We need a rainproof fusible safety switch for electricians who hang a disconnect beside an air conditioner, pump or machine. It switches two poles at 240 V AC, 60 Hz, 30 A, motors up to 3 hp, with an unswitched neutral. Plan on 60,000 a year. It sells on price, so keep it cheap. Keep it within 260 mm high, 215 mm wide, 170 mm out from the wall over the handle, and 3 kg.

It works outdoors to Type 3R. It takes 30 A, 250 V class R cartridge fuses: 14.3 x 50.8 mm, 12.7 mm ferrules, and a groove 3 mm wide and 10 mm across near one end. Fuses without the groove mustn't seat. With the right ones we want a 100 kA rating. Wires are 14 to 6 AWG, with up to six neutrals and two 10 AWG earths. Conduit comes in 1/2 to 1-1/4 trade sizes, or at the top through our own bolt-on hub (44 mm hole, four M4 on 58 x 50 mm). The contacts must snap however slowly the handle moves, with at least 12 mm of total open gap per pole. Our house minimum is 5.5 mm through air and 6.3 mm over surfaces. One hand works it with no more than 60 N, and someone will haul on it with 100 N when a contact has welded. The cover must stay shut while the contacts are closed, open at least 90° and hold itself up. OFF and the cover each take a padlock with an 8 mm shackle. Fuses change without tools.

We're an ordinary switchgear maker: machining, moulding, sheet metal, painting and assembly here, with outside suppliers for castings, extrusions, springs, plating, heat treatment and fasteners.

# The design

**What the brief turns into**

- Contact speed must come from stored energy, because the hand may be slow.
- At the grip, 126 mm from the pivot, 100 N gives 12.6 N m. With a welded contact, that goes through the whole drive.
- The fuses must be dead at OFF, so the switch sits upstream of them.
- I size free copper sections for less than 4 A/mm² at 30 A.

**Design decisions**

1. **The poles lie side by side.** Each pole runs from line lug through switch and fuse to load lug, about 73 mm. Two poles end to end would take 146 mm of the 260 mm height, and one pole's wires would have to pass the other. Side by side at 35 mm pitch, both line wires enter at the top and both load wires leave at the bottom.

2. **The box is 1.2 mm galvanised steel.** A moulded box would be lighter, but metal conduits would then need separate bonding. In steel, the welds bond the walls and the conduit knockouts are sheared into the sheet. Six faces of 222 x 162 x 90 mm are about 0.141 m², or 1.3 kg, which fits the 3 kg limit.

3. **Rain is shed by laps.** A hood laps over the cover's top and behind the back. The cover's skirt laps the walls, and the bottom corners drain. The hub hole has a rim 1.5 mm high under a domed cap. There is no gasket to buy or age.

4. **The handle is on the side.** A handle on the cover would need a coupling that parts whenever the cover opens. On the side wall the drive stays connected. The lever swings 46° between the ends of a window in a riveted guard. Its grip is cranked outward, so the cover passes it with 3.3 mm to spare.

5. **A spring toggle throws the blades.** Driving the blades straight from the lever is simpler, but a slow hand would draw a slow arc. Instead, a link on the lever's shaft pushes a pin on a cam, and the cam stretches a tension spring past its dead centre.
   - The cam turns 108° and the rotor 36°. The 72° of lost motion lets the cam pass centre before it touches the rotor: by 10° on closing and 26° on opening.
   - The spring is 2.3 mm wire, 12 mm outside, 17 coils, about 18.4 N/mm. Stretched 12.2 mm at dead centre, it pulls 224 N.
   - On opening, its moment when the cam strikes is 194 N x 7.2 mm = 1,400 N mm. I estimate 700 N mm of drag in the greased jaws and 400 in the pivots. The margin is modest, so the link also follows and can push cam and rotor directly.

6. **Each pole breaks in two places.** A 2 mm copper blade bridges two jaws. At OFF its edge stands 13.7 mm from the line jaw and 3.6 mm from the fuse jaw, 17.3 mm in series. Its tip is still about 16 mm below the cover.

7. **Spring parts are bronze and carrying parts copper.** Jaws and clips are 0.8 mm phosphor bronze, and straps are 1.2 mm copper. The tightest free copper section is the load strap's neck: 7.05 x 1.2 mm, or 3.5 A/mm². A jaw is a U fed at its root, so a fault current draws its leaves together on the blade.

8. **The base refuses the wrong fuse.** Ribs 2.3 mm thick enter the class R groove. They rise 8 mm above the fuse's axis. Ribs that ended 1 mm above it would keep a plain ferrule off its seat, but leave it touching the load clip's lips, where it could probably carry current. On these it lands 12.7 mm above its seat and touches nothing of the clip. The load clips' legs are cut narrower to leave room for the ribs.

9. **Base and rotor are different plastics.** The base is BMC, a thermoset that won't melt beside arcs and hot clips. It has barriers between poles and a separate pocket behind each lug screw. The rotor is flame-retardant glass-filled PBT, which suits its thin ribs and blade seats.

10. **The link also locks the cover.** Its curved finger enters a catch under the cover from about 6° of lever travel up to ON. On opening, the toggle trips with the lever at about 16°, so the contacts part before the cover is freed. A welded contact should stop the lever at about 8°, still locked.

11. **The cover holds itself up.** It turns 100° on the plain points of two screws, then slides in 3 mm so that its ears lodge in notches of the side walls. A sprung hasp latches it shut and takes a padlock. A second padlock goes through lever and guard at OFF.
12. **A shield covers what stays live at OFF.** Line lugs and line jaws lie within a finger's reach of the fuses. A plate of the rotor's PBT, 2 mm thick, covers them and clears the open blades by 2 mm. It's screwed to two posts of the base and comes off for wiring.

**Making 60,000 a year**

- Back, side walls, bottom wall and guard: pressed singly. Bends have a 1.2 mm inside radius in the box, and knockout rings hang on 2.4 mm ties.
- Hood, cover, hub cap, hasp, catch, lever, link, bracket and cam: progressive dies, with reliefs beside the bends. The cam is case hardened because it strikes the rotor and the shaft.
- Shaft, pins and rivets: cold headed in C10C, with few steps and short heads.
- Spring: coiled from spring steel wire, with a hook at each end.
- Straps, jaws, clips and blades: stamped. Bronze bends run across the grain at a radius of two thicknesses or more.
- Lugs and neutral bar: sawn from aluminium extrusion, drilled, tapped and tinned.
- Base: compression moulded with 1° draft. Rotor and grip: injection moulded with side cores. Shield: injection moulded with 1° draft.
- Bought: fuses, screws, washers, clinch nuts, brass inserts, copper jaw rivets and the earth saddle.

**Assembly**

1. Press the hinge nuts into the hood. Weld back, sides, bottom wall with hasp, and hood. Weld the catch to the cover. Paint.
2. Peen the shaft into the link and pass it out through the side wall.
3. Build cam, drive pin, stud, bracket and spring as a unit, and set it over the shaft's tip.
4. Rivet guard, wall and bracket together. Add wave washer, lever with grip, and screw.
5. Rivet the jaws to their straps. Fit inserts, contacts, rotor, blades, load straps, clips, lugs, neutral bar and shield to the base.
6. Lower the base in, slide it onto the cam's arm and screw it down.
7. Fit earth clamp, fuses, cover, hinge screws and hub cap.

**Check against the brief**

- Height and width: met, 228 x 190 mm over screw heads and grip.
- Depth over the handle: met, about 166 mm at its highest, in mid-swing.
- Mass: met on estimate, about 2.5 kg.
- Handle force: to be measured. The spring alone needs 1,680 N mm x 3 / 126 mm = 40 N. With friction, a grip 114 mm from the pivot would need about 65 N against 60 N, and a weaker spring would cut the opening margin further. So the grip stands at 126 mm: 65 N x 114 / 126 = 59 N. That's too close to rest on guessed friction.
- Snap action: provided by the toggle. Speed and the opening margin are to be tested. If the margin fails, the drag in jaws and pivots must come down, because the link's push at hand speed is no snap.
- Open gap: missed. The blade's two breaks give 17.3 mm against 12, but line jaw and fuse jaw, each 11 mm wide, face each other at 46 - 25 - 11 = 10 mm, and the fuse's end is only about 9 mm from the line lug. The line jaws and lugs must move out by at least 3 mm, with blades and shield to suit.
- 5.5 mm air and 6.3 mm surface: to be measured. The shortest straight distance is estimated at 6.6 mm, to the neutral.
- 30 A heating, 3 hp switching, 100 kA and Type 3R: to be type tested.
- 100 N with a welded contact: to be tested through cam and rotor.
- Fuses: met. An ungrooved one with its other end snapped in lies tilted, 13 mm above its seat at the ribs and 13 mm x 27.6 / 35.2 = 10.2 mm at the load clip. It clears the clip's lips from 8.4 mm up. Changing needs no tools.
- Wires, conduits and hub: met. Lugs and six neutral ways have 6.5 mm holes, and the saddle takes two earths. Knockouts run from 22.2 to 44 mm, and the hood has the hub's 44 mm hole and four M4 threads on 58 x 50 mm.
- Cover: met for 100° and self-holding. Missed for staying shut: the lever can close the contacts while it's open. The interlock timing with a welded contact is to be tested.
- Padlocks: met. The hasp hole is 9.5 mm. At OFF the slots of lever and guard share about 8.5 mm above the cover, and the lever's free play lets them line up better.
- Cheap: not costed. Parts, tools and labour still have to be priced at 60,000 a year.

**Weak spots**

- Line lugs and line jaws stay live at OFF. The shield covers them from above, but it's open at the sides and where the wires enter, and it has to be screwed back after wiring. A test finger must show whether the sides need aprons too.
- The lever can be worked with the cover open. That can make fuses live in someone's fingers, so a sprung stop must hold it at OFF until the cover shuts.
- The lodged cover's tail passes a straight 6 AWG line wire by only about 2 mm. The shield won't fit between the two, so its apron holds a bowed wire down on the lugs' side: it ends 4 mm short of the tail and reaches about 1 mm lower.
- The hasp frees at about 10 N, which is light. Its 60 mm spring leaf has to be made shorter or wider.
- The spring's hooks need an endurance test.

The stop isn't in the model below yet, and must be before it's released. Still to be worked out: where it meets the link, how the closing cover moves it aside, and how it bears the 12.6 N m of a 100 N haul.

design.py (build123d, millimetres) builds the pieces and their assembly, and ends with product, the parts list, where each made piece names the folder of its shop programs. Its other words: bodies: what moves as one, the first standing still; joins: how the copies of a body hold; joints: a tree, each at 0 in the pose drawn; after: joints that move first; holds_by: the pair that keeps a setting, or hand, or load; stops: copies that meet at the end of a range; followers: pushed along until they touch; springs: their two ends; order: each copy with the way it comes from, and how far; show: about six seconds of the product at work; stands: false if it is held, hung or bolted down; mounted: what a wall, door or bench holds; pushed: stays until it is moved on; bends: pressed aside as the other moves; limbs: a latch, tab or flap that bends as part of its piece; yearly: how many are made in a year; spec: the ratings, loads, sizes and flows of such a product; turn: leaves its place by turning; tools: tool points with their payload. Part 1 of 2:

FILE: design.py
from math import atan2, cos, degrees, hypot, radians, sin, tan

from build123d import *


# Enclosure: y runs from the bottom wall to the hood, z from the wall it hangs on to the cover
T, BEND = 1.2, 1.2  # sheet and inside radius
CORNER, SEAM = T + BEND, 0.2
RELIEF = 2 * (CORNER + SEAM)
HALF, LENGTH, FOOT, FACE, LAP = 81, 222, 3, 90, 12
BACK_Z, FLOOR, RIM, TOP_Y = FOOT + T, FOOT + 2 * T, FACE - T, LENGTH - T
WALL_H, WALL_Y, TAB_Z, TAB_W = RIM - 0.1, 0.8, 56, 4  # bottom wall and its locating tabs
KO_SMALL, KO_LARGE = (34.9, 28.2, 22.2, 15), (44, 34.9, 28.2, 22.2)  # NEMA 250 conduit knockouts, 1/2 to 1-1/4
KO_LOW, KO_LAND, KO_PITCH, KO_SIDE_Y = 15, 0.7, 50, 27
KO_STEP, KO_TIE = T + 0.05, 2.4  # each ring is sheared right through between its ties; paint shuts the cut
KO_EARTH = (7, 23, 10.5)  # across, x, z
KO_BACK_Y = (33, 188)
FEET_X, FEET_Y, FOOT_D, FOOT_FLAT, MOUNT_D, KEYHOLE_D, KEYHOLE_L = 53, (29, 190), 30, 17, 7, 10, 5
COLLAR_WALL, COLLAR_H, EARTH_AT = 0.85, 1.3, (-29, 68)
EARTH_D, SADDLE_W, SADDLE_H = 5, 14, 3  # the earth clamp takes a 10 AWG wire on each side of its screw
PEG_D, PEG_H, PEG_X, PEGS_Y = 4, 0.7, 74, (60, 160)  # half-sheared pegs locate the sides on the back
SPARE_COLLARS = [(-53, 105), (-63, 49), (63, 49)]
SKIRT, SKIRT_X, SKIRT_Y, COVER_END = 14, 82.7, -1.7, 216
HEM_Y, HEM_W, HEM_L, HEM_R, EAR_X = 207, 84, 5, 1, 72  # over the wires the cover's tail is short and hemmed
HOOD_X, HOOD_Y, HOOD_Z, HOOD_LOW, LIP_Y = 84.6, 168, 92.5, 4.4, 203
JOGGLE = ((170, 66), (208, 5))  # one straight line
SPOTS_Z = (12, 44)
HINGE_Y, HINGE_Z, HINGE_D, DOME_D, DOME_H = 193, 82.5, 5, 10.5, 2.3
HINGE_THREAD, DOG_D, DOG_L = 4, 3.5, 4  # the cover turns on the screws' plain points
COVER_OPEN, COVER_SLIDE = 100, 3  # raised and pushed in, its ears lodge in notches of the sides
NUT_D, NUT_H, NUT_SHANK = 8.7, 2, 6.4  # self-clinching nut M5
HUB_Z, HUB_D, HUB_RIM, HUB_RISE, HUB_SCREWS = 40, 44, 50, 1.5, (58, 50)  # bolt-on conduit hub
CAP_DOME, CAP_RISE = 54, 2.5
HASP_X, HASP_W, HASP_TOP, HASP_SET = 19.5, 20, 112.5, 2.4
LEAF_L, LEAF_FOOT, LEAF_Z, HASP_FLEX = 60, 25, (66, 84), 1.9  # the hasp's spring leaf along the bottom wall
HASP_Y, BARB_Z, BARB_L, BARB_W, BARB_H, BARB_CATCH = WALL_Y + T + HASP_SET, 92.2, 5.2, 3.7, 1.7, 1.2
CATCH_X, CATCH_Y, CATCH_Z, CATCH_W = 79, 133, 73.3, 25  # cover interlock
FINGER_R, FINGER_W, FINGER_ARC = 62.5, 6, 45  # its finger stays in the catch until the contacts have parted

# Guard and lever; their sketches lie about the pivot line
AXIS_Y, PIVOT_Z, SWING = 105, 22.5, 23
GUARD_T, GUARD_W, GUARD_LOW, WEB_Z, BAND_X, BAND_Z = 1.5, 95, 7, 68, 94.5, 80
BOSS_R, BOSS_Z, BOSS_H = 38.5, 37, 2.8
RIVET_D, RIVET_HOLE, RIVET_PITCH, RIVET_Z, RIVET_HEAD = 4, 4.2, 80, 54, 8.5
LEVER_X, LEVER_T, LEVER_W, LEVER_EYE, KNEE, DOGLEG = 86, 2.5, 22, 13, 101.5, 44
NECK_W, CRANK_AT, CRANK, TANG_W, TANG_L = 20, 8.5, 5.3, 14.5, 20
NECK = Pos(0, KNEE) * Rot(0, 0, -DOGLEG)
GRIP_AT, GRIP_H, GRIP_T = 16.5, 30, 13
WINDOW_X, WINDOW_W = 87.8, 7
WINDOW_L = 2 * (WEB_Z - PIVOT_Z) * tan(radians(SWING)) + LEVER_W / cos(radians(SWING))

# Snap mechanism
PLATE, SET_H = 2, 1  # plates; heads of riveted pins
SHAFT_D, SQUARE, SQUARE_R, TIP_D, FLANGE_D, FLANGE_T = 12, 8.5, 0.8, 7, 16, 1.5
PEEN_D, PEEN_L, TAP_L = 11.4, 1.9, 7.5
WAVE_WASHER = (12.5, 18, LEVER_X - HALF - GUARD_T - BOSS_H)
LINK_X, STAND_OFF, DIMPLE_D = HALF - T - FLANGE_T - PLATE, 5, 9
BRACKET_X = HALF - T - STAND_OFF - PLATE
CAM_X, SPRING_X = BRACKET_X - 0.1 - PLATE, 63.1
TIP_X, PIN_X = CAM_X - 0.6, LINK_X + PLATE + 0.5  # the shaft ends beyond the cam, the drive pin beyond the link
ROTOR_Z, PIN_R, PIN_D, STUD_D, STUD_HEAD, TENON_D = 42.5, 9, 6, 6, 11, 4.5
PAST_OFF, PAST_ON, TILT = 62, 46, 50  # the cam rests this far past its dead centre, whose line leans toward the hood
CAM_SWING, ROTOR_SWING = (PAST_OFF + PAST_ON) / 2, 18  # each side of the middle
ARM_MID = PAST_OFF - TILT - CAM_SWING  # the cam's arm in the middle of its swing
PIN_AT = Vector(0, ROTOR_Z - PIVOT_Z) + Vector(0, PIN_R).rotate(Axis.Z, CAM_SWING)  # from the lever's pivot
FREE_PLAY, FLANK_LEAN = SWING - degrees(atan2(-PIN_AT.X, PIN_AT.Y)), 20  # the link's window, each side of its middle
HOOK_R, ANCHOR_R, WIRE, COIL_D, COILS, SPRING_FREE = 26, 42, 2.3, 12, 17, 59.5
ARM_IN, ARM_ROOT, EYE_D = 4.5, 4, 4  # the spring's arms: width inside the hook, start of the bend, eye
CAM_R, CAM_TOP, ANCHOR_EDGE = 25, 32.5, 52
ANCHOR = Vector(SPRING_X, AXIS_Y, ROTOR_Z) + Vector(0, 0, -ANCHOR_R).rotate(Axis.X, -TILT)
HOOK = Vector(SPRING_X, AXIS_Y, ROTOR_Z) + Vector(0, 0, HOOK_R).rotate(Axis.X, PAST_OFF - TILT)
HOOK_OUT = WIRE / 2 + 0.7  # from an eye's edge to the middle of the wire, which rides on its corners
SPRING_L = (HOOK - ANCHOR).length + 2 * HOOK_OUT
# Steps of (diameter, length); the last is the head that is set after fitting
DRIVE_PIN = [(PIN_D, PIN_X - CAM_X - PLATE), (TENON_D, PLATE), (6.4, SET_H)]
CAM_STUD = [(STUD_HEAD, 1.2), (STUD_D, PLATE + 0.2), (TENON_D, PLATE), (6.4, SET_H)]
RIVET = [(RIVET_HEAD, 1.2), (RIVET_D, GUARD_T + T + PLATE), (6.4, 1.8)]

# Switch unit: y from the rotor's axis
POLES, DRAFT, PLINTH, DECK, LOW_WALL, BARRIER, WALL = (-9.5, 25.5), 1, 23, 43, 54, 68, 3
DISC_X, DISC_T, DISC_R, POCKET, BAR_R, BAR_BORE, BAR_L, BAR_DRAFT = 50.8, 5.8, 30, 3.8, 7.8, 5.2, 50.5, 0.5  # rotor
STOP_W, STOP_R = 12, 24  # the base's stop in the rotor's notch
BLADE_OFF, BLADE_T, BLADE_L, BLADE_TANG, TANG_END = 14, 2, 50, 9, -3
BLADE_EDGE, BEVEL, BEVEL_W = [(17, -4.5), (BLADE_L, -8.5)], 0.6, 2.6  # the edge that enters the jaws
STRIP, STRAP_T, STRIP_W, PRELOAD = 0.8, 1.2, 11, 0.6  # spring strip, copper strap; how far each leg of a clip presses into the fuse
JAW_HALF, JAW_GAP, JAW_RIVET = 4.3, 0.6, 2.5  # a jaw's root, its gap without the blade, and its rivet
FUSE_D, FUSE_L, FERRULE, FUSE_Y, FUSE_Z = 14.3, 50.8, 12.7, 6, 59  # UL 248-12 class R, 30 A 250 V
GROOVE_AT, GROOVE_W, GROOVE_D, REJECT_T = 3, 3, 10, 2.3  # the class R groove, and the base's ribs that enter it
GROOVE_Y = FUSE_Y - FUSE_L / 2 + GROOVE_AT
CLIP_Y, CLIP_FLOOR, SEAT_PLAY = (FUSE_Y - 19, FUSE_Y + 19), 4.2, 0.1
LOAD_LEG = (GROOVE_Y + REJECT_T / 2 + SEAT_PLAY - CLIP_Y[0], 4.9)  # a load clip's legs lie between those ribs and the rotor
INSERT_D, INSERT_L, SCREW_HOLE = 5.6, 8, 4.2  # brass inserts under the clips
LINE_Y, LOAD_Y, LOAD_OFF = 46, -16, 15
LUG, LUG_H, LUG_WIRE_Z, WIRE_HOLE, LUG_TAP = 11, 23, 13, 6.5, 6  # takes 14 to 6 AWG
JAWS = [(x, y) for y in (LINE_Y, CLIP_Y[1]) for x in POLES]
LUGS = [(x, LINE_Y) for x in POLES] + [(POLES[0] - LOAD_OFF, LOAD_Y), (POLES[1] + LOAD_OFF, LOAD_Y)]
CLIPS = [(x, y) for y in CLIP_Y for x in POLES]
SHIELD, SHIELD_T, SHIELD_Z, APRON_Z = (-24, 50, 35, 84), 2, 75, 61.5  # x0, x1, y0, y1; its underside clears the open blades
SHIELD_POSTS = [(x - 9.7, 55) for x in POLES]
NEUTRAL_X, NEUTRAL_Y, NEUTRAL_L, TIER_W = sum(POLES) / 2, -36, 37, 10
TIERS = [(-TIER_W / 2, 14.5), (TIER_W / 2, 32)]  # y, height
WAYS, FIX_X, WAY_DEPTH = (-13.5, -4.5, 4.5), 13.5, 9.5
WASHER_4 = (4.3, 9, 1)  # DIN 6796 conical, as pressed flat: bore, outside, thickness
FIX_HOLES = (4.5, 3.8)  # for the installer's bonding screw, and for the bar's own
EAR_Z, EARS = FLOOR + 6, [(-30.5, 2), (56.5, 48)]
BOND_AT = (NEUTRAL_X + FIX_X, NEUTRAL_Y - TIER_W / 2)
COLLARS = [(*EARTH_AT, EARTH_D), *[(x, y, 4) for x, y in SPARE_COLLARS], *[(x, AXIS_Y + y, 4) for x, y in (*EARS, BOND_AT)]]  # x, y, thread


def side_plane(x, z=0, turn=0):
    """Parallel to the lever's wall, with its origin at the pivot's y and at height z."""
    return Plane(Plane.YZ.location * Pos(AXIS_Y, z, x) * Rot(0, 0, turn))


def bent(points, t, radius):
    """Section of a strip bent along this middle line; one inside radius, or one for each bend."""
    radii = radius if isinstance(radius, list) else [radius] * (len(points) - 2)
    with BuildSketch() as section:
        for side in (Side.LEFT, Side.RIGHT):
            with BuildLine():
                FilletPolyline(points, radius=[r + t / 2 for r in radii])
                offset(amount=t / 2, side=side)
            make_face()
    return section.sketch


def sector(inner, outer, half_angle, margin):
    """Room about +y in which a pin of radius margin swings half_angle each way."""
    with BuildSketch() as room:
        reach, apex = 2 * outer, -margin / sin(radians(half_angle))
        wide = reach * tan(radians(half_angle))
        Polygon((0, apex), (wide, apex + reach), (-wide, apex + reach), align=None)
        Circle(outer, mode=Mode.INTERSECT)
        Circle(inner, mode=Mode.SUBTRACT)
        split(bisect_by=Plane.XZ, keep=Keep.BOTTOM)
        fillet(room.vertices(), 1)
    return room.sketch


def emboss(plane, d, h, t):
    """Raises a round boss from the face of a sheet that lies in this plane."""
    for depth, mode in ((0, Mode.ADD), (-t, Mode.SUBTRACT)):
        add(Solid.make_cone(d / 2 + h, d / 2, h, plane.offset(depth)), mode=mode)


def knockout(plane, sizes, tangent=True):
    """Rings sheared into this face, sunk and flush in turn; tangent ones rise from its origin."""
    for k, d in enumerate(sizes):
        rise = min(k, 2) * KO_LAND + sizes[min(k, 2)] / 2 if tangent else 0
        sunk = plane.location * Pos(0, rise, -KO_STEP)
        add(Solid.make_cylinder(d / 2, KO_STEP, Plane(sunk)), mode=Mode.ADD if k % 2 else Mode.SUBTRACT)
        for x in [d / 2] if d == sizes[-1] else [d / 2, -d / 2]:  # the slug hangs on one tie, each ring on two
            for z, mode in ((0, Mode.ADD), (KO_STEP / 2, Mode.SUBTRACT)):
                add(Solid.make_cylinder(KO_TIE / 2, KO_STEP / 2, Plane(sunk * Pos(x, 0, z))), mode=mode)


def side_form(inset):
    """What the side wall's outer (inset 0) or inner (inset T) face encloses."""
    with BuildPart() as form:
        with Locations((HALF - inset, -10, FOOT + inset)):
            Box(30, LENGTH + 20, FACE + 10, align=(Align.MAX, Align.MIN, Align.MIN))
        fillet(form.edges().filter_by(Axis.Y).group_by(Axis.X)[-1].sort_by(Axis.Z)[0], CORNER - inset)
        knockout(Plane((HALF - inset, KO_SIDE_Y, KO_LOW), (0, 1, 0), (1, 0, 0)), KO_SMALL)
    return form.part


def tail_room():
    """What the raised cover's ear sweeps about the hinge, with its stop and the notch that holds it up"""
    stop, face, ear = RIM - SEAM - HINGE_Z, FACE - HINGE_Z, COVER_END - HINGE_Y
    with BuildSketch() as room:
        Circle(hypot(face, ear) + 0.5)
        with Locations((0, stop)):
            Rectangle(2 * ear, 2 * ear, align=Align.MIN, mode=Mode.INTERSECT)
            Rectangle(ear + COVER_SLIDE + 0.5, face + 0.3 - stop, align=Align.MIN)
    return room.sketch


def peg_holes():
    with BuildSketch() as holes, Locations([(PEG_X, y) for y in PEGS_Y]):
        Circle(PEG_D / 2 + 0.1)
    return holes.sketch


def side_wall():
    # Walls with ringed knockouts are pressed singly and spot welded to the back
    with BuildPart() as wall:
        add(side_form(0))
        add(side_form(T), mode=Mode.SUBTRACT)
        with BuildSketch(Plane.YZ):
            Rectangle(TOP_Y - BEND, WALL_H - 0.3, align=Align.MIN)
            with Locations((HINGE_Y - 11, HINGE_Z - 10)):  # room for the hinge
                RectangleRounded(60, 60, 2, align=Align.MIN, mode=Mode.SUBTRACT)
            add(Pos(HINGE_Y, HINGE_Z) * Rot(0, 0, -COVER_OPEN) * tail_room(), mode=Mode.SUBTRACT)
            with Locations((0, TAB_Z)):
                Rectangle(2 * (WALL_Y + T + 0.1), TAB_W + 0.6, mode=Mode.SUBTRACT)
        extrude(amount=HALF, mode=Mode.INTERSECT)
        with BuildSketch():  # the flange is mitred below, and ends short of the hood's rear lip
            end = LENGTH - LAP - SEAM
            Polygon((HALF, 0), (HALF, LENGTH), (HALF - T, LENGTH), (HALF - T, end), (HALF - LAP, end), (HALF - LAP, LAP + 2),
                    (HALF - CORNER, CORNER + 2), (HALF - CORNER, 0), align=None)
            add(peg_holes(), mode=Mode.SUBTRACT)
        extrude(amount=FACE, mode=Mode.INTERSECT)
        with Locations((0, end)):
            Box(HALF, LAP, FOOT + CORNER, align=Align.MIN, mode=Mode.SUBTRACT)
        with Locations(Pos(HALF, 8, 11) * Rot(0, 90, 0)):  # spot weld
            Hole(2, 0.12)
    return wall.part


def make_far_side():
    return side_wall().mirror(Plane.YZ)


def mechanism_holes():
    with BuildSketch() as holes:
        with Locations((0, PIVOT_Z)):
            Circle(SHAFT_D / 2 + 0.2)
        with Locations((0, RIVET_Z)), GridLocations(RIVET_PITCH, 0, 2, 1):
            Circle(RIVET_HOLE / 2)
    return holes.sketch


def make_lever_side():
    with BuildPart() as wall:
        add(side_wall())
        with BuildSketch(side_plane(HALF)):
            add(mechanism_holes())
        extrude(amount=-T, mode=Mode.SUBTRACT)
    return wall.part


def bottom_form(inset):
    with BuildPart() as form:
        with Locations((0, WALL_Y + inset, FOOT + inset)):
            Box(2 * (HALF - T - inset), 30, FACE + 10, align=(Align.CENTER, Align.MIN, Align.MIN))
        fillet(form.edges().group_by(Axis.Y)[0].sort_by(Axis.Z)[:3], CORNER - inset)
        with Locations((0, WALL_Y + inset, TAB_Z)):  # the tabs stay flat
            Box(2 * HALF + 30, 30, TAB_W + T, align=(Align.CENTER, Align.MIN, Align.CENTER))
        face = Plane.XZ.offset(-WALL_Y - inset)
        for x, sizes in ((-KO_PITCH, KO_SMALL), (0, KO_LARGE), (KO_PITCH, KO_SMALL)):
            knockout(Plane(face.location * Pos(x, KO_LOW)), sizes)
        knockout(Plane(face.location * Pos(*KO_EARTH[1:])), KO_EARTH[:1], tangent=False)
    return form.part


def make_bottom_wall():
    with BuildPart() as wall:
        add(bottom_form(0))
        add(bottom_form(T), mode=Mode.SUBTRACT)
        Box(2 * HALF, WALL_Y + LAP, WALL_H, align=(Align.CENTER, Align.MIN, Align.MIN), mode=Mode.INTERSECT)
        with BuildSketch(Plane.XZ):  # corner drains, and reliefs beside the tabs
            with Locations((HALF, FOOT)):
                Rectangle(9, 9)
            with Locations((HALF, TAB_Z)), GridLocations(0, TAB_W + T, 1, 2):
                Rectangle(8, T)
            mirror(about=Plane.YZ)
        extrude(amount=-30, mode=Mode.SUBTRACT)
        with Locations((0, KO_SIDE_Y, KO_LOW + KO_SMALL[0] / 2)):  # room for a locknut on the sides' knockouts
            Cylinder(KO_SMALL[0] / 2 + 4, 2 * HALF, rotation=(0, 90, 0), mode=Mode.SUBTRACT)
        with BuildSketch():  # mitres
            Polygon((HALF - 4.5, 4.5), (HALF - 4.5, LAP + 2), (HALF - LAP - 2, LAP + 2), align=None)
            mirror(about=Plane.YZ)
        extrude(amount=FLOOR, mode=Mode.SUBTRACT)
    return wall.part


def back_form(inset):
    with BuildPart() as form:
        with Locations((0, -10, BACK_Z + inset)):
            Box(2 * HALF + 10, LENGTH + 20, 30, align=(Align.CENTER, Align.MIN, Align.MIN))
        with Locations([(x, y, BACK_Z + inset) for x in (-PEG_X, PEG_X) for y in PEGS_Y]):
            Cylinder(PEG_D / 2, 2 * PEG_H)
        with Locations([(x, y, inset) for x in (-FEET_X, FEET_X) for y in FEET_Y]):
            Cone(FOOT_FLAT / 2, FOOT_D / 2, BACK_Z, align=(Align.CENTER, Align.CENTER, Align.MIN))
        for y in KO_BACK_Y:
            knockout(Plane((0, y, BACK_Z + inset), (0, 1, 0), (0, 0, -1)), KO_SMALL, tangent=False)
    return form.part


def mounting_holes():
    with BuildSketch() as holes:
        with Locations((0, FEET_Y[0])), GridLocations(2 * FEET_X, 0, 2, 1):
            Circle(MOUNT_D / 2)
        with Locations((0, FEET_Y[1] - 3)), GridLocations(2 * FEET_X, 0, 2, 1):  # the eye passes a No. 10 or M5 pan head
            Circle(KEYHOLE_D / 2)
            with Locations((0, KEYHOLE_L / 2)):
                SlotCenterToCenter(KEYHOLE_L, MOUNT_D, rotation=90)
    return holes.sketch


def make_back():
    with BuildPart() as back:
        add(back_form(0))
        add(back_form(T), mode=Mode.SUBTRACT)
        start = WALL_Y + CORNER + SEAM
        with Locations((0, start)):
            Box(2 * (HALF - CORNER - SEAM), LENGTH - CORNER - start, FACE, align=(Align.CENTER, Align.MIN, Align.MIN), mode=Mode.INTERSECT)
        extrude(mounting_holes(), FLOOR, mode=Mode.SUBTRACT)
        for x, y, d in COLLARS:  # drawn collars, tapped
            with Locations((x, y, BACK_Z)):
                Cylinder(d / 2 + COLLAR_WALL, COLLAR_H, align=(Align.CENTER, Align.CENTER, Align.MAX))
                Hole(d / 2)
    return back.part


def make_hood():
    with BuildPart() as hood:
        (y0, z0), (y1, z1) = JOGGLE
        inner, outer = HALF + T / 2, HOOD_X - T / 2
        with BuildSketch(Plane((0, y1, z1), (1, 0, 0), (0, y0 - y1, z0 - z1))):  # the cheek steps out over the skirt
            add(bent([(inner, -60), (inner, -6), (outer, 6), (outer, 80)], T, BEND))
        extrude(amount=120, both=True)
        with Locations((0, HOOD_Y, HOOD_LOW)):
            Box(HOOD_X, LENGTH - CORNER - HOOD_Y, HOOD_Z - HOOD_LOW, align=Align.MIN, mode=Mode.INTERSECT)
        dome = Plane((HOOD_X, HINGE_Y, HINGE_Z), z_dir=(1, 0, 0))
        emboss(dome, DOME_D, DOME_H, T)
        with Locations(dome):
            Hole(NUT_SHANK / 2)
        with Locations([Pos(HALF + T, HOOD_Y + 4.5, z) * Rot(0, 90, 0) for z in SPOTS_Z]):  # spot welds
            Hole(2, 0.12)
        mirror(about=Plane.YZ)
        top = LENGTH - T / 2
        with BuildSketch(Plane.XY.offset(FOOT + RELIEF / 2)):
            add(bent([(-outer, top - 4), (-outer, top), (outer, top), (outer, top - 4)], T, BEND))
        extrude(amount=HOOD_Z - RELIEF - FOOT)
        with BuildSketch(Plane.YZ):  # lips over the cover and behind the back
            add(bent([(top, FOOT + 6), (top, FOOT + T / 2), (LENGTH - LAP, FOOT + T / 2)], T, BEND))
            add(bent([(top, FACE - 4), (top, HOOD_Z - T / 2), (LIP_Y, HOOD_Z - T / 2)], T, BEND))
        extrude(amount=HOOD_X - RELIEF / 2, both=True)
        with Locations((0, LIP_Y, HOOD_Z - T)):
            Box(2 * (HOOD_X - T - SEAM), LENGTH - RELIEF / 2 - LIP_Y, T, align=(Align.CENTER, Align.MIN, Align.MIN))
        hub = Plane((0, LENGTH, HUB_Z), (1, 0, 0), (0, 1, 0))
        emboss(hub, HUB_RIM, HUB_RISE, T)  # keeps water from the hub's hole
        with Locations(hub.offset(-T)):
            Hole(HUB_D / 2, 5)
            with GridLocations(*HUB_SCREWS, 2, 2):  # collars, tapped M4
                Cylinder(2 + T / 2, COLLAR_H, align=(Align.CENTER, Align.CENTER, Align.MAX))
                Hole(2, 5)
    return hood.part


def make_hub_cap():
    with BuildPart() as cap:
        with BuildSketch():
            RectangleRounded(HUB_SCREWS[0] + 16, HUB_SCREWS[1] + 18, 7)
            with GridLocations(*HUB_SCREWS, 2, 2):
                Circle(2.25, mode=Mode.SUBTRACT)
        extrude(amount=T)
        emboss(Plane.XY.offset(T), CAP_DOME, CAP_RISE, T)
    return cap.part


def make_cover():
    low = FACE - SKIRT
    with BuildPart() as cover:
        for inset, mode in ((0, Mode.ADD), (T, Mode.SUBTRACT)):
            with BuildPart(mode=mode) as form, Locations((0, SKIRT_Y + inset, low)):
                Box(2 * (SKIRT_X - inset), COVER_END - SKIRT_Y, SKIRT - inset, align=(Align.CENTER, Align.MIN, Align.MIN))
                fillet(form.edges().group_by(Axis.Z)[-1].sort_by(Axis.Y)[:3], CORNER - inset)
        with Locations((-SKIRT_X, SKIRT_Y, FACE), (SKIRT_X, SKIRT_Y, FACE)):  # bend reliefs
            Box(RELIEF, RELIEF, RELIEF, mode=Mode.SUBTRACT)
        with Locations((0, SKIRT_Y, low)), GridLocations(2 * (SKIRT_X - T) - SEAM, 0, 2, 1):  # corner seams
            Box(SEAM, RELIEF, 2 * SKIRT, mode=Mode.SUBTRACT)
        with BuildSketch():
            Polygon((-HEM_W / 2 - 3, HEM_Y), (HEM_W / 2 + 3, HEM_Y), (EAR_X, COVER_END), (-EAR_X, COVER_END), align=None)
        extrude(amount=FACE, mode=Mode.SUBTRACT)
        with BuildSketch(Plane.YZ), Locations((HEM_Y, RIM - HEM_R)):  # open hem
            Circle(HEM_R + T)
            Circle(HEM_R, mode=Mode.SUBTRACT)
            Rectangle(SKIRT, SKIRT, align=(Align.MAX, Align.CENTER), mode=Mode.SUBTRACT)
            with Locations((0, -HEM_R)):
                Rectangle(HEM_L, T, align=Align.MAX)
        extrude(amount=HEM_W / 2, both=True)
        with BuildSketch(Plane.YZ):  # hinge slots and raked ears
            with Locations((HINGE_Y - COVER_SLIDE / 2, HINGE_Z)):
                SlotCenterToCenter(COVER_SLIDE, DOG_D + 0.4)
            Polygon((HINGE_Y + 8, low), (COVER_END, low), (COVER_END, FACE - 4), align=None)
        extrude(amount=SKIRT_X, both=True, mode=Mode.SUBTRACT)
        with Locations((HASP_X, HASP_Y + T + BARB_H - BARB_CATCH, FACE - CORNER - 0.2)):
            Box(HASP_W + 3, 10, 5, align=(Align.CENTER, Align.MAX, Align.MIN), mode=Mode.SUBTRACT)
    return cover.part


def make_hasp():
    foot, blade, end, w, (low, high) = WALL_Y + 1.5 * T, HASP_Y + T / 2, -LEAF_L - LEAF_FOOT, HASP_W / 2, LEAF_Z
    with BuildPart() as hasp:
        with BuildSketch():
            add(bent([(end, foot), (-LEAF_L - 5, foot), (-LEAF_L - 1, blade), (w, blade)], T, BEND))
        extrude(amount=HASP_TOP)
        with BuildSketch(Plane.XZ) as outline:
            Polygon((end, low), (w, low), (w, HASP_TOP - w), (-w, HASP_TOP - w), (-w, high), (end, high), align=None)
            fillet(outline.vertices().sort_by(Axis.Y)[:4], 3)
            with Locations((0, HASP_TOP - w)):
                Circle(w)
            with Locations((0, HASP_TOP - 9)):  # padlock
                Circle(4.75, mode=Mode.SUBTRACT)
            with Locations((6, HASP_TOP - 16.5)):  # seal wire
                Circle(1.5, mode=Mode.SUBTRACT)
        extrude(amount=-10, mode=Mode.INTERSECT)
        for y, mode in ((HASP_Y + T, Mode.ADD), (HASP_Y, Mode.SUBTRACT)):  # the barb snaps over the cover
            with Locations((0, y, BARB_Z)):
                Wedge(BARB_L, BARB_H, BARB_W, BARB_H, 0, BARB_L - BARB_H, 0, align=(Align.CENTER, Align.MIN, Align.CENTER), mode=mode)
    return hasp.part


def make_catch():
    with BuildPart() as catch:
        with BuildSketch(Plane.YZ):
            add(bent([(PLATE / 2, CATCH_Z - 4.5), (PLATE / 2, RIM - PLATE / 2), (18, RIM - PLATE / 2)], PLATE, PLATE))
        extrude(amount=-CATCH_W)
        with BuildSketch(Plane.XZ), Locations((0, CATCH_Z)):  # the link's hook enters here at ON
            RectangleRounded(8, 9.5, 1, align=(Align.CENTER, Align.MIN))
        extrude(amount=-PLATE, mode=Mode.SUBTRACT)
    return catch.part


def guard_form(inset):
    plate, band, web = HALF + GUARD_T - inset, BAND_X - inset, WEB_Z - GUARD_T + inset
    with BuildPart() as form:
        with BuildSketch(Plane.XZ.offset(-AXIS_Y)) as step:
            Polygon((HALF - 10, -5), (plate, -5), (plate, web), (band, web), (band, 120), (HALF - 10, 120), align=None)
            for x, radius in ((plate, GUARD_T + inset), (band, 2 * GUARD_T - inset)):
                fillet(step.vertices().sort_by_distance((x, web))[0], radius)
        extrude(amount=GUARD_W / 2 + 10, both=True)
        for rise in (0, BOSS_H):
            with BuildSketch(side_plane(plate + rise, BOSS_Z)):
                Circle(BOSS_R - 1.5 * rise)
                with Locations((0, WEB_Z - 2 * GUARD_T - 0.2 - BOSS_Z - rise)):
                    Rectangle(GUARD_W, 20, align=(Align.CENTER, Align.MIN), mode=Mode.SUBTRACT)
        loft(ruled=True)
        with BuildSketch(side_plane(band, BAND_Z - 5.2)):  # rib along the band
            SlotOverall(46, 6)
        extrude(amount=1.2, taper=55)
        with BuildSketch(side_plane(plate + BOSS_H, 58.5)):  # bead in the boss
            SlotOverall(30, 3.5)
        extrude(amount=-0.7, taper=55, mode=Mode.SUBTRACT)
    return form.part


def guard_holes():
    with BuildSketch() as holes:
        add(mechanism_holes())
        with Locations((-26.5, 92)):  # padlock, 8 shackle
            SlotOverall(19.5, 12, rotation=102)
    return holes.sketch


def make_guard():
    w = GUARD_W / 2
    with BuildPart() as guard:
        add(guard_form(0))
        add(guard_form(GUARD_T), mode=Mode.SUBTRACT)
        with BuildSketch(side_plane(HALF)):
            with BuildLine():
                FilletPolyline((-w, GUARD_LOW), (w, GUARD_LOW), (w, BAND_Z), (39.5, BAND_Z), (39.5, 98.5), (23, 98.5),
                               (12, BAND_Z), (-11, BAND_Z), (-16, 107.5), (-41, 107.5), (-36, BAND_Z), (-w, BAND_Z),
                               radius=[2, 2, 5, 2, 9.5, 11, 2, 2, 11.5, 12, 3, 5], close=True)
            make_face()
            add(guard_holes(), mode=Mode.SUBTRACT)
        extrude(amount=20, mode=Mode.INTERSECT)
        with Locations((WINDOW_X, AXIS_Y, WEB_Z - GUARD_T / 2)):  # its ends stop the lever
            Box(WINDOW_W, WINDOW_L, GUARD_T, mode=Mode.SUBTRACT)
    return guard.part


def make_lever():
    mid = LEVER_T / 2
    with BuildPart() as lever:
        with BuildSketch(Plane(NECK * Plane.YZ.location)):
            add(bent([(CRANK_AT - 2.5, mid), (CRANK_AT, mid), (CRANK_AT + 0.75 * CRANK, mid + CRANK), (GRIP_AT + TANG_L, mid + CRANK)], LEVER_T, LEVER_T))
        extrude(amount=NECK_W / 2, both=True)
        with BuildSketch(Plane(NECK)) as neck:
            Rectangle(NECK_W, GRIP_AT, align=(Align.CENTER, Align.MIN))
            RectangleRounded(TANG_W, GRIP_AT + TANG_L, 2, align=(Align.CENTER, Align.MIN))
            fillet(neck.vertices().filter_by_position(Axis.Y, GRIP_AT - 1, GRIP_AT + 1), 1.3)
            with Locations((0, GRIP_AT + TANG_L / 2)), GridLocations(0, 7, 1, 2):  # barbs bite into the grip
                Trapezoid(TANG_W + 0.6, 3, 80)
        extrude(amount=10, mode=Mode.INTERSECT)
        with BuildSketch() as arm:
            Circle(LEVER_EYE)
            w, lean = LEVER_W / 2, radians(DOGLEG)
            mitre = (NECK_W / 2 - w * cos(lean)) / sin(lean)
            ends = [(NECK * Pos(x, CRANK_AT - 2)).position for x in (NECK_W / 2, -NECK_W / 2)]
            Polygon((-w, 0), (w, 0), (w, KNEE - mitre), *ends, (-w, KNEE + mitre), align=None)
            for corner, radius in (((-w, KNEE + mitre), 22), ((w, KNEE - mitre), 2)):
                fillet(arm.vertices().sort_by_distance(corner)[0], radius)
            with Locations((0, KNEE - 27)):  # padlock
                SlotOverall(20, 11.5, rotation=90, mode=Mode.SUBTRACT)
            RectangleRounded(SQUARE + 0.1, SQUARE + 0.1, SQUARE_R, mode=Mode.SUBTRACT)
        extrude(amount=LEVER_T)
    return lever.part


def grip_socket():
    """Leaves ribs that are tight on the lever's tang"""
    with BuildPart() as socket:
        Box(TANG_W, TANG_L + 1, LEVER_T - 0.1, align=(Align.CENTER, Align.MIN, Align.CENTER))
        with BuildSketch(Plane.XZ):
            Rectangle(TANG_W + 1, LEVER_T + 2)
        extrude(amount=-1.2, taper=45)
        with BuildSketch(Plane.XZ), GridLocations(5.6, 0, 3, 1):
            Rectangle(3.6, GRIP_T - 5)
        extrude(amount=3.5 - GRIP_H, taper=BAR_DRAFT)
    return socket.part


def make_grip():
    with BuildPart() as grip:
        with BuildSketch() as outline:
            with BuildLine():
                Line((-9.5, 0), (9.5, 0))
                for x in (-1, 1):
                    ThreePointArc((9.5 * x, 0), (12.2 * x, 16), (12 * x, GRIP_H - 1.5))
                ThreePointArc((-12, GRIP_H - 1.5), (0, GRIP_H), (12, GRIP_H - 1.5))
            make_face()
            fillet(outline.vertices(), 1.8)
        extrude(amount=GRIP_T / 2, taper=3)
        fillet(grip.faces().filter_by(Plane.XY).sort_by(SortBy.AREA)[0].edges(), 1)
        mirror(about=Plane.XY)
        with Locations((0, 12, GRIP_T / 2 + 15.5), (0, 12, -GRIP_T / 2 - 15.5)):  # thumb dimples
            Sphere(16, rotation=(90, 0, 0), mode=Mode.SUBTRACT)
        add(grip_socket(), mode=Mode.SUBTRACT)
    return grip.part


def make_shaft(riveted=True):
    """z = 0 is the link's inner face; the square is peened over it."""
    with BuildPart() as shaft:
        for d, start, end in ((TIP_D, TIP_X, LINK_X), (FLANGE_D, LINK_X + PLATE, HALF - T), (SHAFT_D, HALF - T, LEVER_X)):
            with BuildSketch(Plane.XY.offset(start - LINK_X)):
                Circle(d / 2)
            extrude(amount=end - start)
        top = LEVER_X + LEVER_T - 0.2 - LINK_X
        with BuildSketch(Plane.XY.offset(top)):
            RectangleRounded(SQUARE, SQUARE, SQUARE_R)
        extrude(amount=-top if riveted else -top - PEEN_L)
        if riveted:
            Cylinder(PEEN_D / 2, SET_H, align=(Align.CENTER, Align.CENTER, Align.MAX))
        with Locations((0, 0, top)):
            CounterBoreHole(2.1, 2.5, TAP_L, TAP_L + 1.5)  # M5
    return shaft.part


def make_link():
    reach = ROTOR_Z - PIVOT_Z + PIN_R
    with BuildPart() as link:
        with BuildSketch() as outline:
            with BuildLine():
                FilletPolyline((-12, -10), (12, -10), (14, reach + 4), (4, 50), (4, FINGER_R), (-6, FINGER_R), (-14, reach + 4),
                               radius=[9, 9, 9, 9, 1, 1, 9], close=True)
            make_face()
            with BuildLine(mode=Mode.PRIVATE):  # interlock finger
                arc = CenterArc((0, 0), FINGER_R, 94, -FINGER_ARC)
            SlotArc(arc, FINGER_W)
            fillet(outline.vertices().sort_by_distance((4, FINGER_R - FINGER_W / 2))[0], 1)
            RectangleRounded(SQUARE + 0.1, SQUARE + 0.1, SQUARE_R, mode=Mode.SUBTRACT)
            # the wide window lets the spring throw the drive pin ahead of the hand
            add(sector(PIN_AT.length - PIN_D / 2 - 0.5, reach + PIN_D / 2 + 0.5, FREE_PLAY + FLANK_LEAN,
                       PIN_D / 2 + 0.3 - PIN_AT.length * sin(radians(FLANK_LEAN))), mode=Mode.SUBTRACT)
        extrude(amount=PLATE)
    return link.part


def stepped(steps):
    """A pin of (diameter, length) steps, rising from z = 0."""
    with BuildPart() as pin:
        z = 0
        for d, length in steps:
            with Locations((0, 0, z + length / 2)):
                Cylinder(d / 2, length)
            z += length
        rims = pin.edges().filter_by(GeomType.CIRCLE).sort_by(Axis.Z)
        fillet([rims[0], rims[-1]], 0.3)
    return pin.part


def make_drive_pin():
    return stepped(DRIVE_PIN)


def make_cam_stud():
    return stepped(CAM_STUD)


def make_rivet():
    return stepped(RIVET)


def spring_arm(radius, edge, seat, length):
    """An arm bent square off a plate, with an eye on whose edge the spring's hook bears at this radius."""
    with BuildPart() as arm:
        with BuildSketch(Plane.XZ.offset(-edge)):
            add(bent([(ARM_ROOT + 2, PLATE / 2), (0, PLATE / 2), (0, -length)], PLATE, ARM_ROOT - PLATE / 2))
        extrude(amount=edge - radius + ARM_IN)
        with Locations((0, radius + EYE_D / 2, -seat)):
            Cylinder(EYE_D / 2, PLATE, rotation=(0, 90, 0), mode=Mode.SUBTRACT)
    return arm.part


def make_bracket():
    """About the rotor's axis."""
    w, ear, pivot = RIVET_PITCH / 2 + 14, RIVET_Z - ROTOR_Z, PIVOT_Z - ROTOR_Z
    slot, turn = ANCHOR_R - ARM_IN - 1.5 * PLATE, 180 - TILT
    root, heel, toe, relief = [Vector(p).rotate(Axis.Z, turn) for p in ((ARM_ROOT, ANCHOR_EDGE), (20, ANCHOR_EDGE), (-6, slot), (ARM_ROOT, slot))]
    with BuildPart() as bracket:
        with BuildSketch():
            with BuildLine():
                FilletPolyline(relief, toe, (16, pivot - 9), (w, ear - 12), (w, ear + 14), (32, ear + 14), (26, ear + 8),
                               (-26, ear + 8), (-32, ear + 14), (-w, ear + 14), (-w, ear - 12), heel, root, radius=5)
                Line(root, relief)
            make_face()
            Circle(TENON_D / 2 + 0.05, mode=Mode.SUBTRACT)
            with Locations((0, pivot)):
                Circle(TIP_D / 2 + 0.1, mode=Mode.SUBTRACT)
            with BuildLine(mode=Mode.PRIVATE):  # the drive pin's way
                arc = CenterArc((0, 0), PIN_R, 90 - CAM_SWING, 2 * CAM_SWING)
            SlotArc(arc, PIN_D + 1, mode=Mode.SUBTRACT)
        extrude(amount=PLATE)
        add(spring_arm(ANCHOR_R, ANCHOR_EDGE, BRACKET_X - SPRING_X, BRACKET_X - SPRING_X + 5), rotation=(0, 0, turn))
        for x in (-RIVET_PITCH / 2, RIVET_PITCH / 2):
            emboss(Plane((x, ear, PLATE)), DIMPLE_D, STAND_OFF, PLATE)
            with Locations((x, ear)):
                Hole(RIVET_HOLE / 2)
    return bracket.part


def make_cam():
    """Its arm stands on +y."""
    slot = HOOK_R - ARM_IN - PLATE
    with BuildPart() as cam:
        with BuildSketch():
            Circle(CAM_R)
            with BuildLine():
                FilletPolyline((0, 0), (CAM_R, 0), (16, CAM_TOP), (0, CAM_TOP), radius=3, close=True)
            make_face()
            with Locations((ARM_ROOT, slot)):
                Rectangle(2 * CAM_R, CAM_R, align=(Align.MAX, Align.MIN), mode=Mode.SUBTRACT)
            Circle(STUD_D / 2 + 0.1, mode=Mode.SUBTRACT)
            with PolarLocations(PIN_R, 1, 90 - ARM_MID):
                Circle(TENON_D / 2 + 0.05, mode=Mode.SUBTRACT)
            # the fork stops on the shaft's tip
            add(sector(ROTOR_Z - PIVOT_Z - TIP_D / 2 - 0.6, CAM_TOP, CAM_SWING, TIP_D / 2), rotation=180 - ARM_MID, mode=Mode.SUBTRACT)
        extrude(amount=PLATE)
        add(spring_arm(HOOK_R, CAM_TOP, CAM_X - SPRING_X, CAM_X - DISC_X - DISC_T + POCKET - 0.6))
    return cam.part


def make_spring():
    eye = (COIL_D - WIRE) / 2
    with BuildPart() as spring:
        with BuildSketch(Plane.XY.offset(2 * eye - WIRE / 2)):
            Circle(COIL_D / 2)
            Circle(COIL_D / 2 - WIRE, mode=Mode.SUBTRACT)
        extrude(amount=SPRING_L - 4 * eye + WIRE)
        with Locations((0, 0, eye), (0, 0, SPRING_L - eye)):
            Torus(eye, WIRE / 2, rotation=(90, 0, 0))
        Box(2 * COIL_D, 2 * COIL_D, SPRING_L, align=(Align.CENTER, Align.CENTER, Align.MIN), mode=Mode.INTERSECT)
    return spring.part


def drafted(blocks, floor=FLOOR):
    """Blocks (x0, x1, y0, y1, top) that rise from this level with draft."""
    with BuildPart() as body:
        for x0, x1, y0, y1, top in blocks:
            with BuildSketch(Plane.XY.offset(floor)), Locations((x0, y0)):
                Rectangle(x1 - x0, y1 - y0, align=Align.MIN)
            extrude(amount=top - floor, taper=DRAFT)
    return body.part


def rotor_bar(radius, start, end):
    """A drafted round along z that has this radius at the disc's back, z = 0."""
    slope = tan(radians(BAR_DRAFT))
    return Solid.make_cone(radius + start * slope, radius + end * slope, end - start, Plane.XY.offset(start))


def base_hollows():
    """Cored from behind, one pocket for each live screw"""
    under_deck, under_plinth = DECK - WALL, PLINTH - WALL
    pockets = [(NEUTRAL_X + x0, NEUTRAL_X + x1, -22.2, -10, under_deck) for x0, x1 in ((-39, -23), (-12, 12), (23, 39))]
    pockets += [(NEUTRAL_X - 18.5, NEUTRAL_X + 8.5, -46, -25, under_plinth)]
    for x in POLES:
        pockets += [(x - 10.5, x + 5.3, 30.5, 58, under_deck), (x - 10.5, x + 19.5, -7, 21, under_plinth),
                    (x + 8.5, x + 21, 24, 58, under_plinth - 2)]
    return drafted(pockets)


def base_bore():
    return Plane((DISC_X, 0, ROTOR_Z), z_dir=(1, 0, 0)) * rotor_bar(BAR_R + 0.15, -BAR_L, 40)


def rejector():
    """Ribs that enter a class R fuse's groove, and keep a plain ferrule out of its clip"""
    w, rib = LOAD_OFF - LUG / 2 - SEAT_PLAY, GROOVE_Y + REJECT_T / 2
    with BuildPart() as fork:
        with BuildSketch(Plane.XY.offset(DECK)):
            with Locations((0, rib)):
                Rectangle(2 * w, 8.5, align=(Align.CENTER, Align.MAX))
                Rectangle(GROOVE_D, 2 * GROOVE_W, mode=Mode.SUBTRACT)
            with Locations((0, rib - REJECT_T)):
                Rectangle(FUSE_D, GROOVE_AT, align=(Align.CENTER, Align.MAX), mode=Mode.SUBTRACT)
        extrude(amount=FUSE_Z + 8 - DECK, taper=DRAFT)  # a plain ferrule clears the clip's lips, even tilted
    return fork.part


def make_base():
    end, left, right, w0, w1 = POLES[0] - 26.5, POLES[0] - 14.7, POLES[1] + 24.7, NEUTRAL_X - 22.5, NEUTRAL_X + 22.5
    blocks = [(left, right, -12, 61, PLINTH), (end, right, -25, -7.4, DECK),  # plinth, load shelf
              (left, left + 4.4, -12, 61, DECK), (left, left + 4.4, 14, 61, BARRIER),  # outer barrier
              (end, end + 6.5, -25, -7.4, DECK + 5),  # lug rib
              (end, LUGS[2][0], -11, -7.4, LOW_WALL), (LUGS[3][0], right, -11, -7.4, LOW_WALL),  # walls behind the load lugs
              (w0, w1, -25, -19.3, BARRIER),  # fuse stop
              (w0, w1, -49, -21, PLINTH), (w0, w0 + 3.8, -49, -21, LOW_WALL), (w1 - 3.8, w1, -49, -21, LOW_WALL),  # neutral well
              (right - 3, DISC_X + DISC_T, -STOP_W / 2, STOP_W / 2, ROTOR_Z - STOP_R)]  # rotor stop
    blocks += [(x - 7, x + 7, y - 10, y + 8, EAR_Z) for x, y in EARS]
    blocks += [(right - 4.7, right, 42, 61, SHIELD_Z)]  # the shield's free end rests here
    seat, clip_ribs, jaw_ribs = STRIP_W / 2 + SEAT_PLAY, [], []
    for x in POLES:  # the barriers are low beside the fuses' middles, for a finger
        blocks += [(x - 14.7, x + 7.4, 16, 61, DECK), (x + 20, x + 24.7, -25, 61, LOW_WALL),  # line shelf, wall
                   (x + 20, x + 24.7, 14, 61, BARRIER), (x + 20, x + 24.7, -25, -7.4, BARRIER),  # arc barrier, load barrier
                   (x - 14.7, x + 7.4, 31.3, 35.7, BARRIER), (x - 14.7, x - 5, 40, 52, DECK + 5),  # fuse stop, lug rib
                   (x + 14.7, x + 24.7, -10.5, 11.5, LOW_WALL)]  # rotor bearing
        clip_ribs += [(x - 12, x + 5, y0, y1, DECK + 2.5) for y0, y1 in ((17.2, CLIP_Y[1] - seat), (CLIP_Y[1] + seat, 33))]
        jaw_ribs += [(x + 5, x + 22, y0, y1, PLINTH + 3) for y0, y1 in ((17.2, CLIP_Y[1] - seat), (CLIP_Y[1] + seat, LINE_Y - seat), (LINE_Y + seat, 54))]
    fork = rejector()
    with BuildPart() as base:
        add(drafted(blocks))
        add(drafted(clip_ribs, DECK))  # seats that keep clips, straps and jaws square
        add(drafted(jaw_ribs, PLINTH))
        with Locations([(x, 0) for x in POLES]):
            add(fork)
        with BuildSketch(Plane((NEUTRAL_X, NEUTRAL_Y - TIER_W - 2, FLOOR))), GridLocations(NEUTRAL_L + 7, 0, 2, 1):
            Circle(3.5)  # posts of the neutral well
        extrude(amount=LOW_WALL - FLOOR, taper=DRAFT)
        with BuildSketch(Plane.XY.offset(DECK)), Locations(SHIELD_POSTS):
            Circle(4.2)  # posts of the shield
        extrude(amount=SHIELD_Z - DECK, taper=DRAFT)
        add(base_hollows(), mode=Mode.SUBTRACT)
        add(base_bore(), mode=Mode.SUBTRACT)
        with Locations([(x, y, DECK) for x, y in CLIPS]):
            Cylinder(INSERT_D / 2, INSERT_L + 0.5, align=(Align.CENTER, Align.CENTER, Align.MAX), mode=Mode.SUBTRACT)
        posts = [(NEUTRAL_X + s * (NEUTRAL_L + 7) / 2, NEUTRAL_Y - TIER_W - 2, LOW_WALL) for s in (-1, 1)]
        for places, d, depth in (([(NEUTRAL_X + FIX_X, NEUTRAL_Y + TIER_W / 2, PLINTH)], 3.1, 14.5), (posts, 2.5, 7),
                                 ([(x + BLADE_OFF, y, PLINTH) for x, y in JAWS], 2 * JAW_RIVET, 2), ([(x, y, DECK) for x, y in LUGS], 4.5, WALL),
                                 ([(x, y, EAR_Z) for x, y in EARS], 4.7, EAR_Z - FLOOR), ([(*BOND_AT, PLINTH)], 5, PLINTH - FLOOR),
                                 ([(x, y, SHIELD_Z) for x, y in SHIELD_POSTS], 3.1, 12.5)):
            with BuildSketch(*[Plane(place) for place in places]):
                Circle(d / 2)
            extrude(amount=-depth, taper=BAR_DRAFT, mode=Mode.SUBTRACT)
    return base.part


def make_shield():
    """Covers what stays live at OFF; its apron holds the wires below the raised cover's tail."""
    x0, x1, y0, y1 = SHIELD
    with BuildPart() as shield:
        add(drafted([(x0, x1, y0, y1, SHIELD_Z + SHIELD_T)], APRON_Z))
        add(drafted([(x0 - 5, x1 + 5, y0 - 5, y1 - SHIELD_T, SHIELD_Z)], APRON_Z), mode=Mode.SUBTRACT)
        with Locations([(x, y, SHIELD_Z) for x, y in SHIELD_POSTS]):
            Hole(1.9)
    return shield.part


def blade_slots():
    """Blind seats for the blades, and the coring between them."""
    seats = [x + BLADE_OFF - DISC_X for x in POLES]
    with BuildPart() as slots:
        with Locations([(TANG_END, 0, z) for z in seats]):
            Box(2 * BAR_R, BLADE_TANG - 0.08, BLADE_T - 0.08, align=(Align.MIN, Align.CENTER, Align.CENTER))
        with BuildSketch(Plane.YZ.offset(TANG_END + 2 * BAR_R)), Locations((0, sum(seats) / 2)), GridLocations(0, 10, 1, 3):
            Rectangle(8, 7.5)
        extrude(amount=-2 * BAR_R - 1, taper=DRAFT)
    return slots.part


def make_rotor():
    """At ON; z = 0 is the disc's back."""
    lost, middle = CAM_SWING - ROTOR_SWING, ARM_MID - ROTOR_SWING
    with BuildPart() as rotor:
        with BuildSketch():
            Circle(DISC_R)
            add(sector(STOP_R - 1, DISC_R + 5, ROTOR_SWING, STOP_W / 2 - 0.1), rotation=180 - ROTOR_SWING, mode=Mode.SUBTRACT)
        extrude(amount=DISC_T, taper=BAR_DRAFT)
        with BuildSketch(Plane.XY.offset(DISC_T)) as coring:
            Circle(DISC_R - 2.5)  # coring, which leaves ribs behind the faces that are struck
            Circle(BAR_R, mode=Mode.SUBTRACT)
            add(sector(BAR_R - 1.5, DISC_R, lost, PLATE / 2 + 3.5), rotation=middle, mode=Mode.SUBTRACT)
            add(sector(STOP_R - 3.5, DISC_R, ROTOR_SWING, STOP_W / 2 + 3.5), rotation=180 - ROTOR_SWING, mode=Mode.SUBTRACT)
            fillet(coring.vertices().sort_by_distance((0, 0))[-4:], 1)
            add(sector(BAR_R, DISC_R + 5, lost, PLATE / 2 + 0.2), rotation=middle)  # the cam's arm strikes its ends
        extrude(amount=-POCKET, taper=BAR_DRAFT, mode=Mode.SUBTRACT)
        Cylinder(BAR_R + 2.5, 0.9, align=(Align.CENTER, Align.CENTER, Align.MAX))  # thrust face
        add(rotor_bar(BAR_R, -BAR_L, 0))
        add(rotor_bar(BAR_BORE, -BAR_R, DISC_T), mode=Mode.SUBTRACT)
        add(blade_slots(), mode=Mode.SUBTRACT)
    return rotor.part


def make_blade(bevelled=True):
    start, end = map(Vector, BLADE_EDGE)
    with BuildPart() as blade:
        with BuildSketch():
            with BuildLine():
                FilletPolyline((6.3, -6), start, end, (BLADE_L, 4.5), (6.3, 6), radius=[1, 10, 3, 7, 1], close=True)
            make_face()
            with Locations((TANG_END, 0)):
                RectangleRounded(12, BLADE_TANG, 1, align=(Align.MIN, Align.CENTER))
            with Locations((0, 0), (3, 0)):  # barbs bite into the rotor
                Trapezoid(BLADE_TANG + 0.4, 2, 80, rotation=90)
        extrude(amount=BLADE_T)
        if bevelled:
            with BuildSketch(Plane(start + (0, 0, BLADE_T / 2), (0, 0, 1), start - end)):
                Polygon((BLADE_T / 2 - 1.5 * BEVEL, -BEVEL_W / 2), (BLADE_T / 2, -BEVEL_W / 2), (BLADE_T / 2, BEVEL_W), align=None)
                mirror(about=Plane.YZ)
            extrude(amount=-BLADE_L, mode=Mode.SUBTRACT)
    return blade.part


def make_jaw():
    """Fed at its root, so that a fault current draws the leaves together; slit into four fingers, and greased."""
    pinch, line = (JAW_GAP + STRIP) / 2 - 0.25, ROTOR_Z - PLINTH - STRAP_T
    half = [(JAW_HALF, STRIP / 2), (JAW_HALF, 4.5), (pinch, line), (pinch + 1.2, line + 4)]
    radii = [2 * STRIP, 2 * STRIP, 6]
    with BuildPart() as jaw:
        with BuildSketch(Plane.XZ):
            add(bent([(-x, z) for x, z in half[::-1]] + half, STRIP, radii[::-1] + radii))
        extrude(amount=STRIP_W / 2, both=True)
        Hole(JAW_RIVET / 2 + 0.05, STRIP)
        with Locations((0, 0, 8)):
            Box(4 * JAW_HALF, 1, line, align=(Align.CENTER, Align.CENTER, Align.MIN), mode=Mode.SUBTRACT)
    return jaw.part

def make_jaw_strap():
    """Leads from a lug or clip on the deck down to its jaw."""
    riser, foot = BLADE_OFF - JAW_HALF - (STRIP + STRAP_T) / 2 - 0.2, PLINTH - DECK + STRAP_T / 2
    with BuildPart() as strap:
        with BuildSketch(Plane.XZ):
            add(bent([(-LUG / 2, STRAP_T / 2), (riser, STRAP_T / 2), (riser, foot), (BLADE_OFF + JAW_HALF, foot)], STRAP_T, STRAP_T))
        extrude(amount=STRIP_W / 2, both=True)
        Hole(SCREW_HOLE / 2)
        with Locations((BLADE_OFF, 0)):
            Hole(JAW_RIVET / 2 + 0.05)
    return strap.part


def make_jaw_rivet():
    grip, head, rim = STRIP + STRAP_T, 0.6 * JAW_RIVET, 0.875 * JAW_RIVET
    with BuildPart() as rivet:
        with BuildSketch(Plane.XZ):
            with BuildLine():
                Polyline((0, head), (0, -grip / 2), (JAW_RIVET / 2, -grip / 2), (JAW_RIVET / 2, 0), (rim, 0))
                TangentArc((0, head), (rim, 0), tangent=(1, 0))
            make_face()
        revolve()
        mirror(about=Plane.XY.offset(-grip / 2))
    return rivet.part


def make_fuse_clip():
    seat, wrap, leg = FUSE_Z - DECK - STRAP_T, radians(18), CLIP_FLOOR + 2.5 * STRIP
    belly = (FUSE_D + STRIP) / 2 / cos(wrap) - PRELOAD
    throat = (belly - 3.8 * sin(wrap), seat + 3.8 * cos(wrap))
    half = [(leg, STRIP / 2), (leg, seat - (belly - leg) / tan(wrap)), (belly, seat), throat, (throat[0] + 1.3, throat[1] + 2.6)]
    radii = [1.6, 1.6, FUSE_D / 2, 1.6]
    with BuildPart() as clip:
        with BuildSketch(Plane.XZ):
            add(bent([(-x, z) for x, z in half[::-1]] + half, STRIP, radii[::-1] + radii))
        extrude(amount=STRIP_W / 2, both=True)
        Hole(SCREW_HOLE / 2)
    return clip.part


def make_load_clip():
    """A fuse clip whose legs leave the class R groove free."""
    low, high = LOAD_LEG
    with BuildPart() as clip:
        add(make_fuse_clip())
        with BuildSketch(), Locations((0, high)):
            Rectangle(2 * FUSE_D, high - low, align=(Align.CENTER, Align.MAX))
            Rectangle(2 * CLIP_FLOOR, 2 * high, align=(Align.CENTER, Align.MAX))
        extrude(amount=2 * FUSE_D, mode=Mode.INTERSECT)
    return clip.part


def make_load_strap():
    """From the clip's screw, round the rejection rib, to the lug."""
    (low, high), pad, y, w = LOAD_LEG, GROOVE_D / 2 - 0.2, LOAD_Y - CLIP_Y[0], LUG / 2 - 0.3
    with BuildPart() as strap:
        with BuildSketch():
            with BuildLine():
                FilletPolyline((-pad, -high), (pad, -high), (pad, low), (LOAD_OFF - w, low), (LOAD_OFF - w, y - w), (LOAD_OFF + w, y - w),
                               (LOAD_OFF + w, y + w), (LOAD_OFF, y + w), (LOAD_OFF - 1, high), (-pad, high), radius=0.6, close=True)
            make_face()
            with Locations((0, 0), (LOAD_OFF, y)):
                Circle(SCREW_HOLE / 2, mode=Mode.SUBTRACT)
        extrude(amount=STRAP_T)
    return strap.part


def make_lug():
    with BuildPart() as lug:
        with BuildSketch(Plane.XZ):
            RectangleRounded(LUG, LUG_H, 0.5, align=(Align.CENTER, Align.MIN))
            with Locations((0, LUG_WIRE_Z)):
                Circle(WIRE_HOLE / 2, mode=Mode.SUBTRACT)
        extrude(amount=LUG / 2, both=True)
        with Locations(Rot(180, 0, 0)):  # M4, blind, so that the wire lies on a whole floor
            CounterBoreHole(1.65, 2, LUG_TAP, LUG_TAP + 1.2)
        with Locations((0, 0, LUG_H)):
            Hole(3, LUG_H - LUG_WIRE_Z)  # M6
    return lug.part


def neutral_section():
    with BuildSketch() as section:
        for y, height in TIERS:
            with Locations((y, 0)):
                Rectangle(TIER_W, height, align=(Align.CENTER, Align.MIN))
        fillet(section.vertices(), 0.5)
    return section.sketch


def make_neutral_bar():
    with BuildPart() as bar:
        with BuildSketch(Plane.YZ):
            add(neutral_section())
        extrude(amount=NEUTRAL_L / 2, both=True)
        with Locations([(x, y, height) for x in WAYS for y, height in TIERS]):
            Hole(3, WAY_DEPTH)  # M6
            with Locations(Pos(0, 0, -WAY_DEPTH) * Rot(90, 0, 0)):
                Hole(WIRE_HOLE / 2)
        for tier, d in zip(TIERS, FIX_HOLES):
            with Locations((FIX_X, *tier)):
                Hole(d / 2)
    return bar.part


def make_fuse():
    with BuildPart() as fuse:
        Cylinder(FUSE_D / 2 - 0.4, FUSE_L - 2)
        with Locations((0, 0, (FUSE_L - FERRULE) / 2), (0, 0, (FERRULE - FUSE_L) / 2)):
            Cylinder(FUSE_D / 2, FERRULE)
        with BuildSketch(Plane.XZ), Locations((GROOVE_D / 2, FUSE_L / 2 - GROOVE_AT)):  # class R groove
            RectangleRounded(FUSE_D, GROOVE_W, 0.6, align=(Align.MIN, Align.CENTER))
        revolve(mode=Mode.SUBTRACT)
    return fuse.part
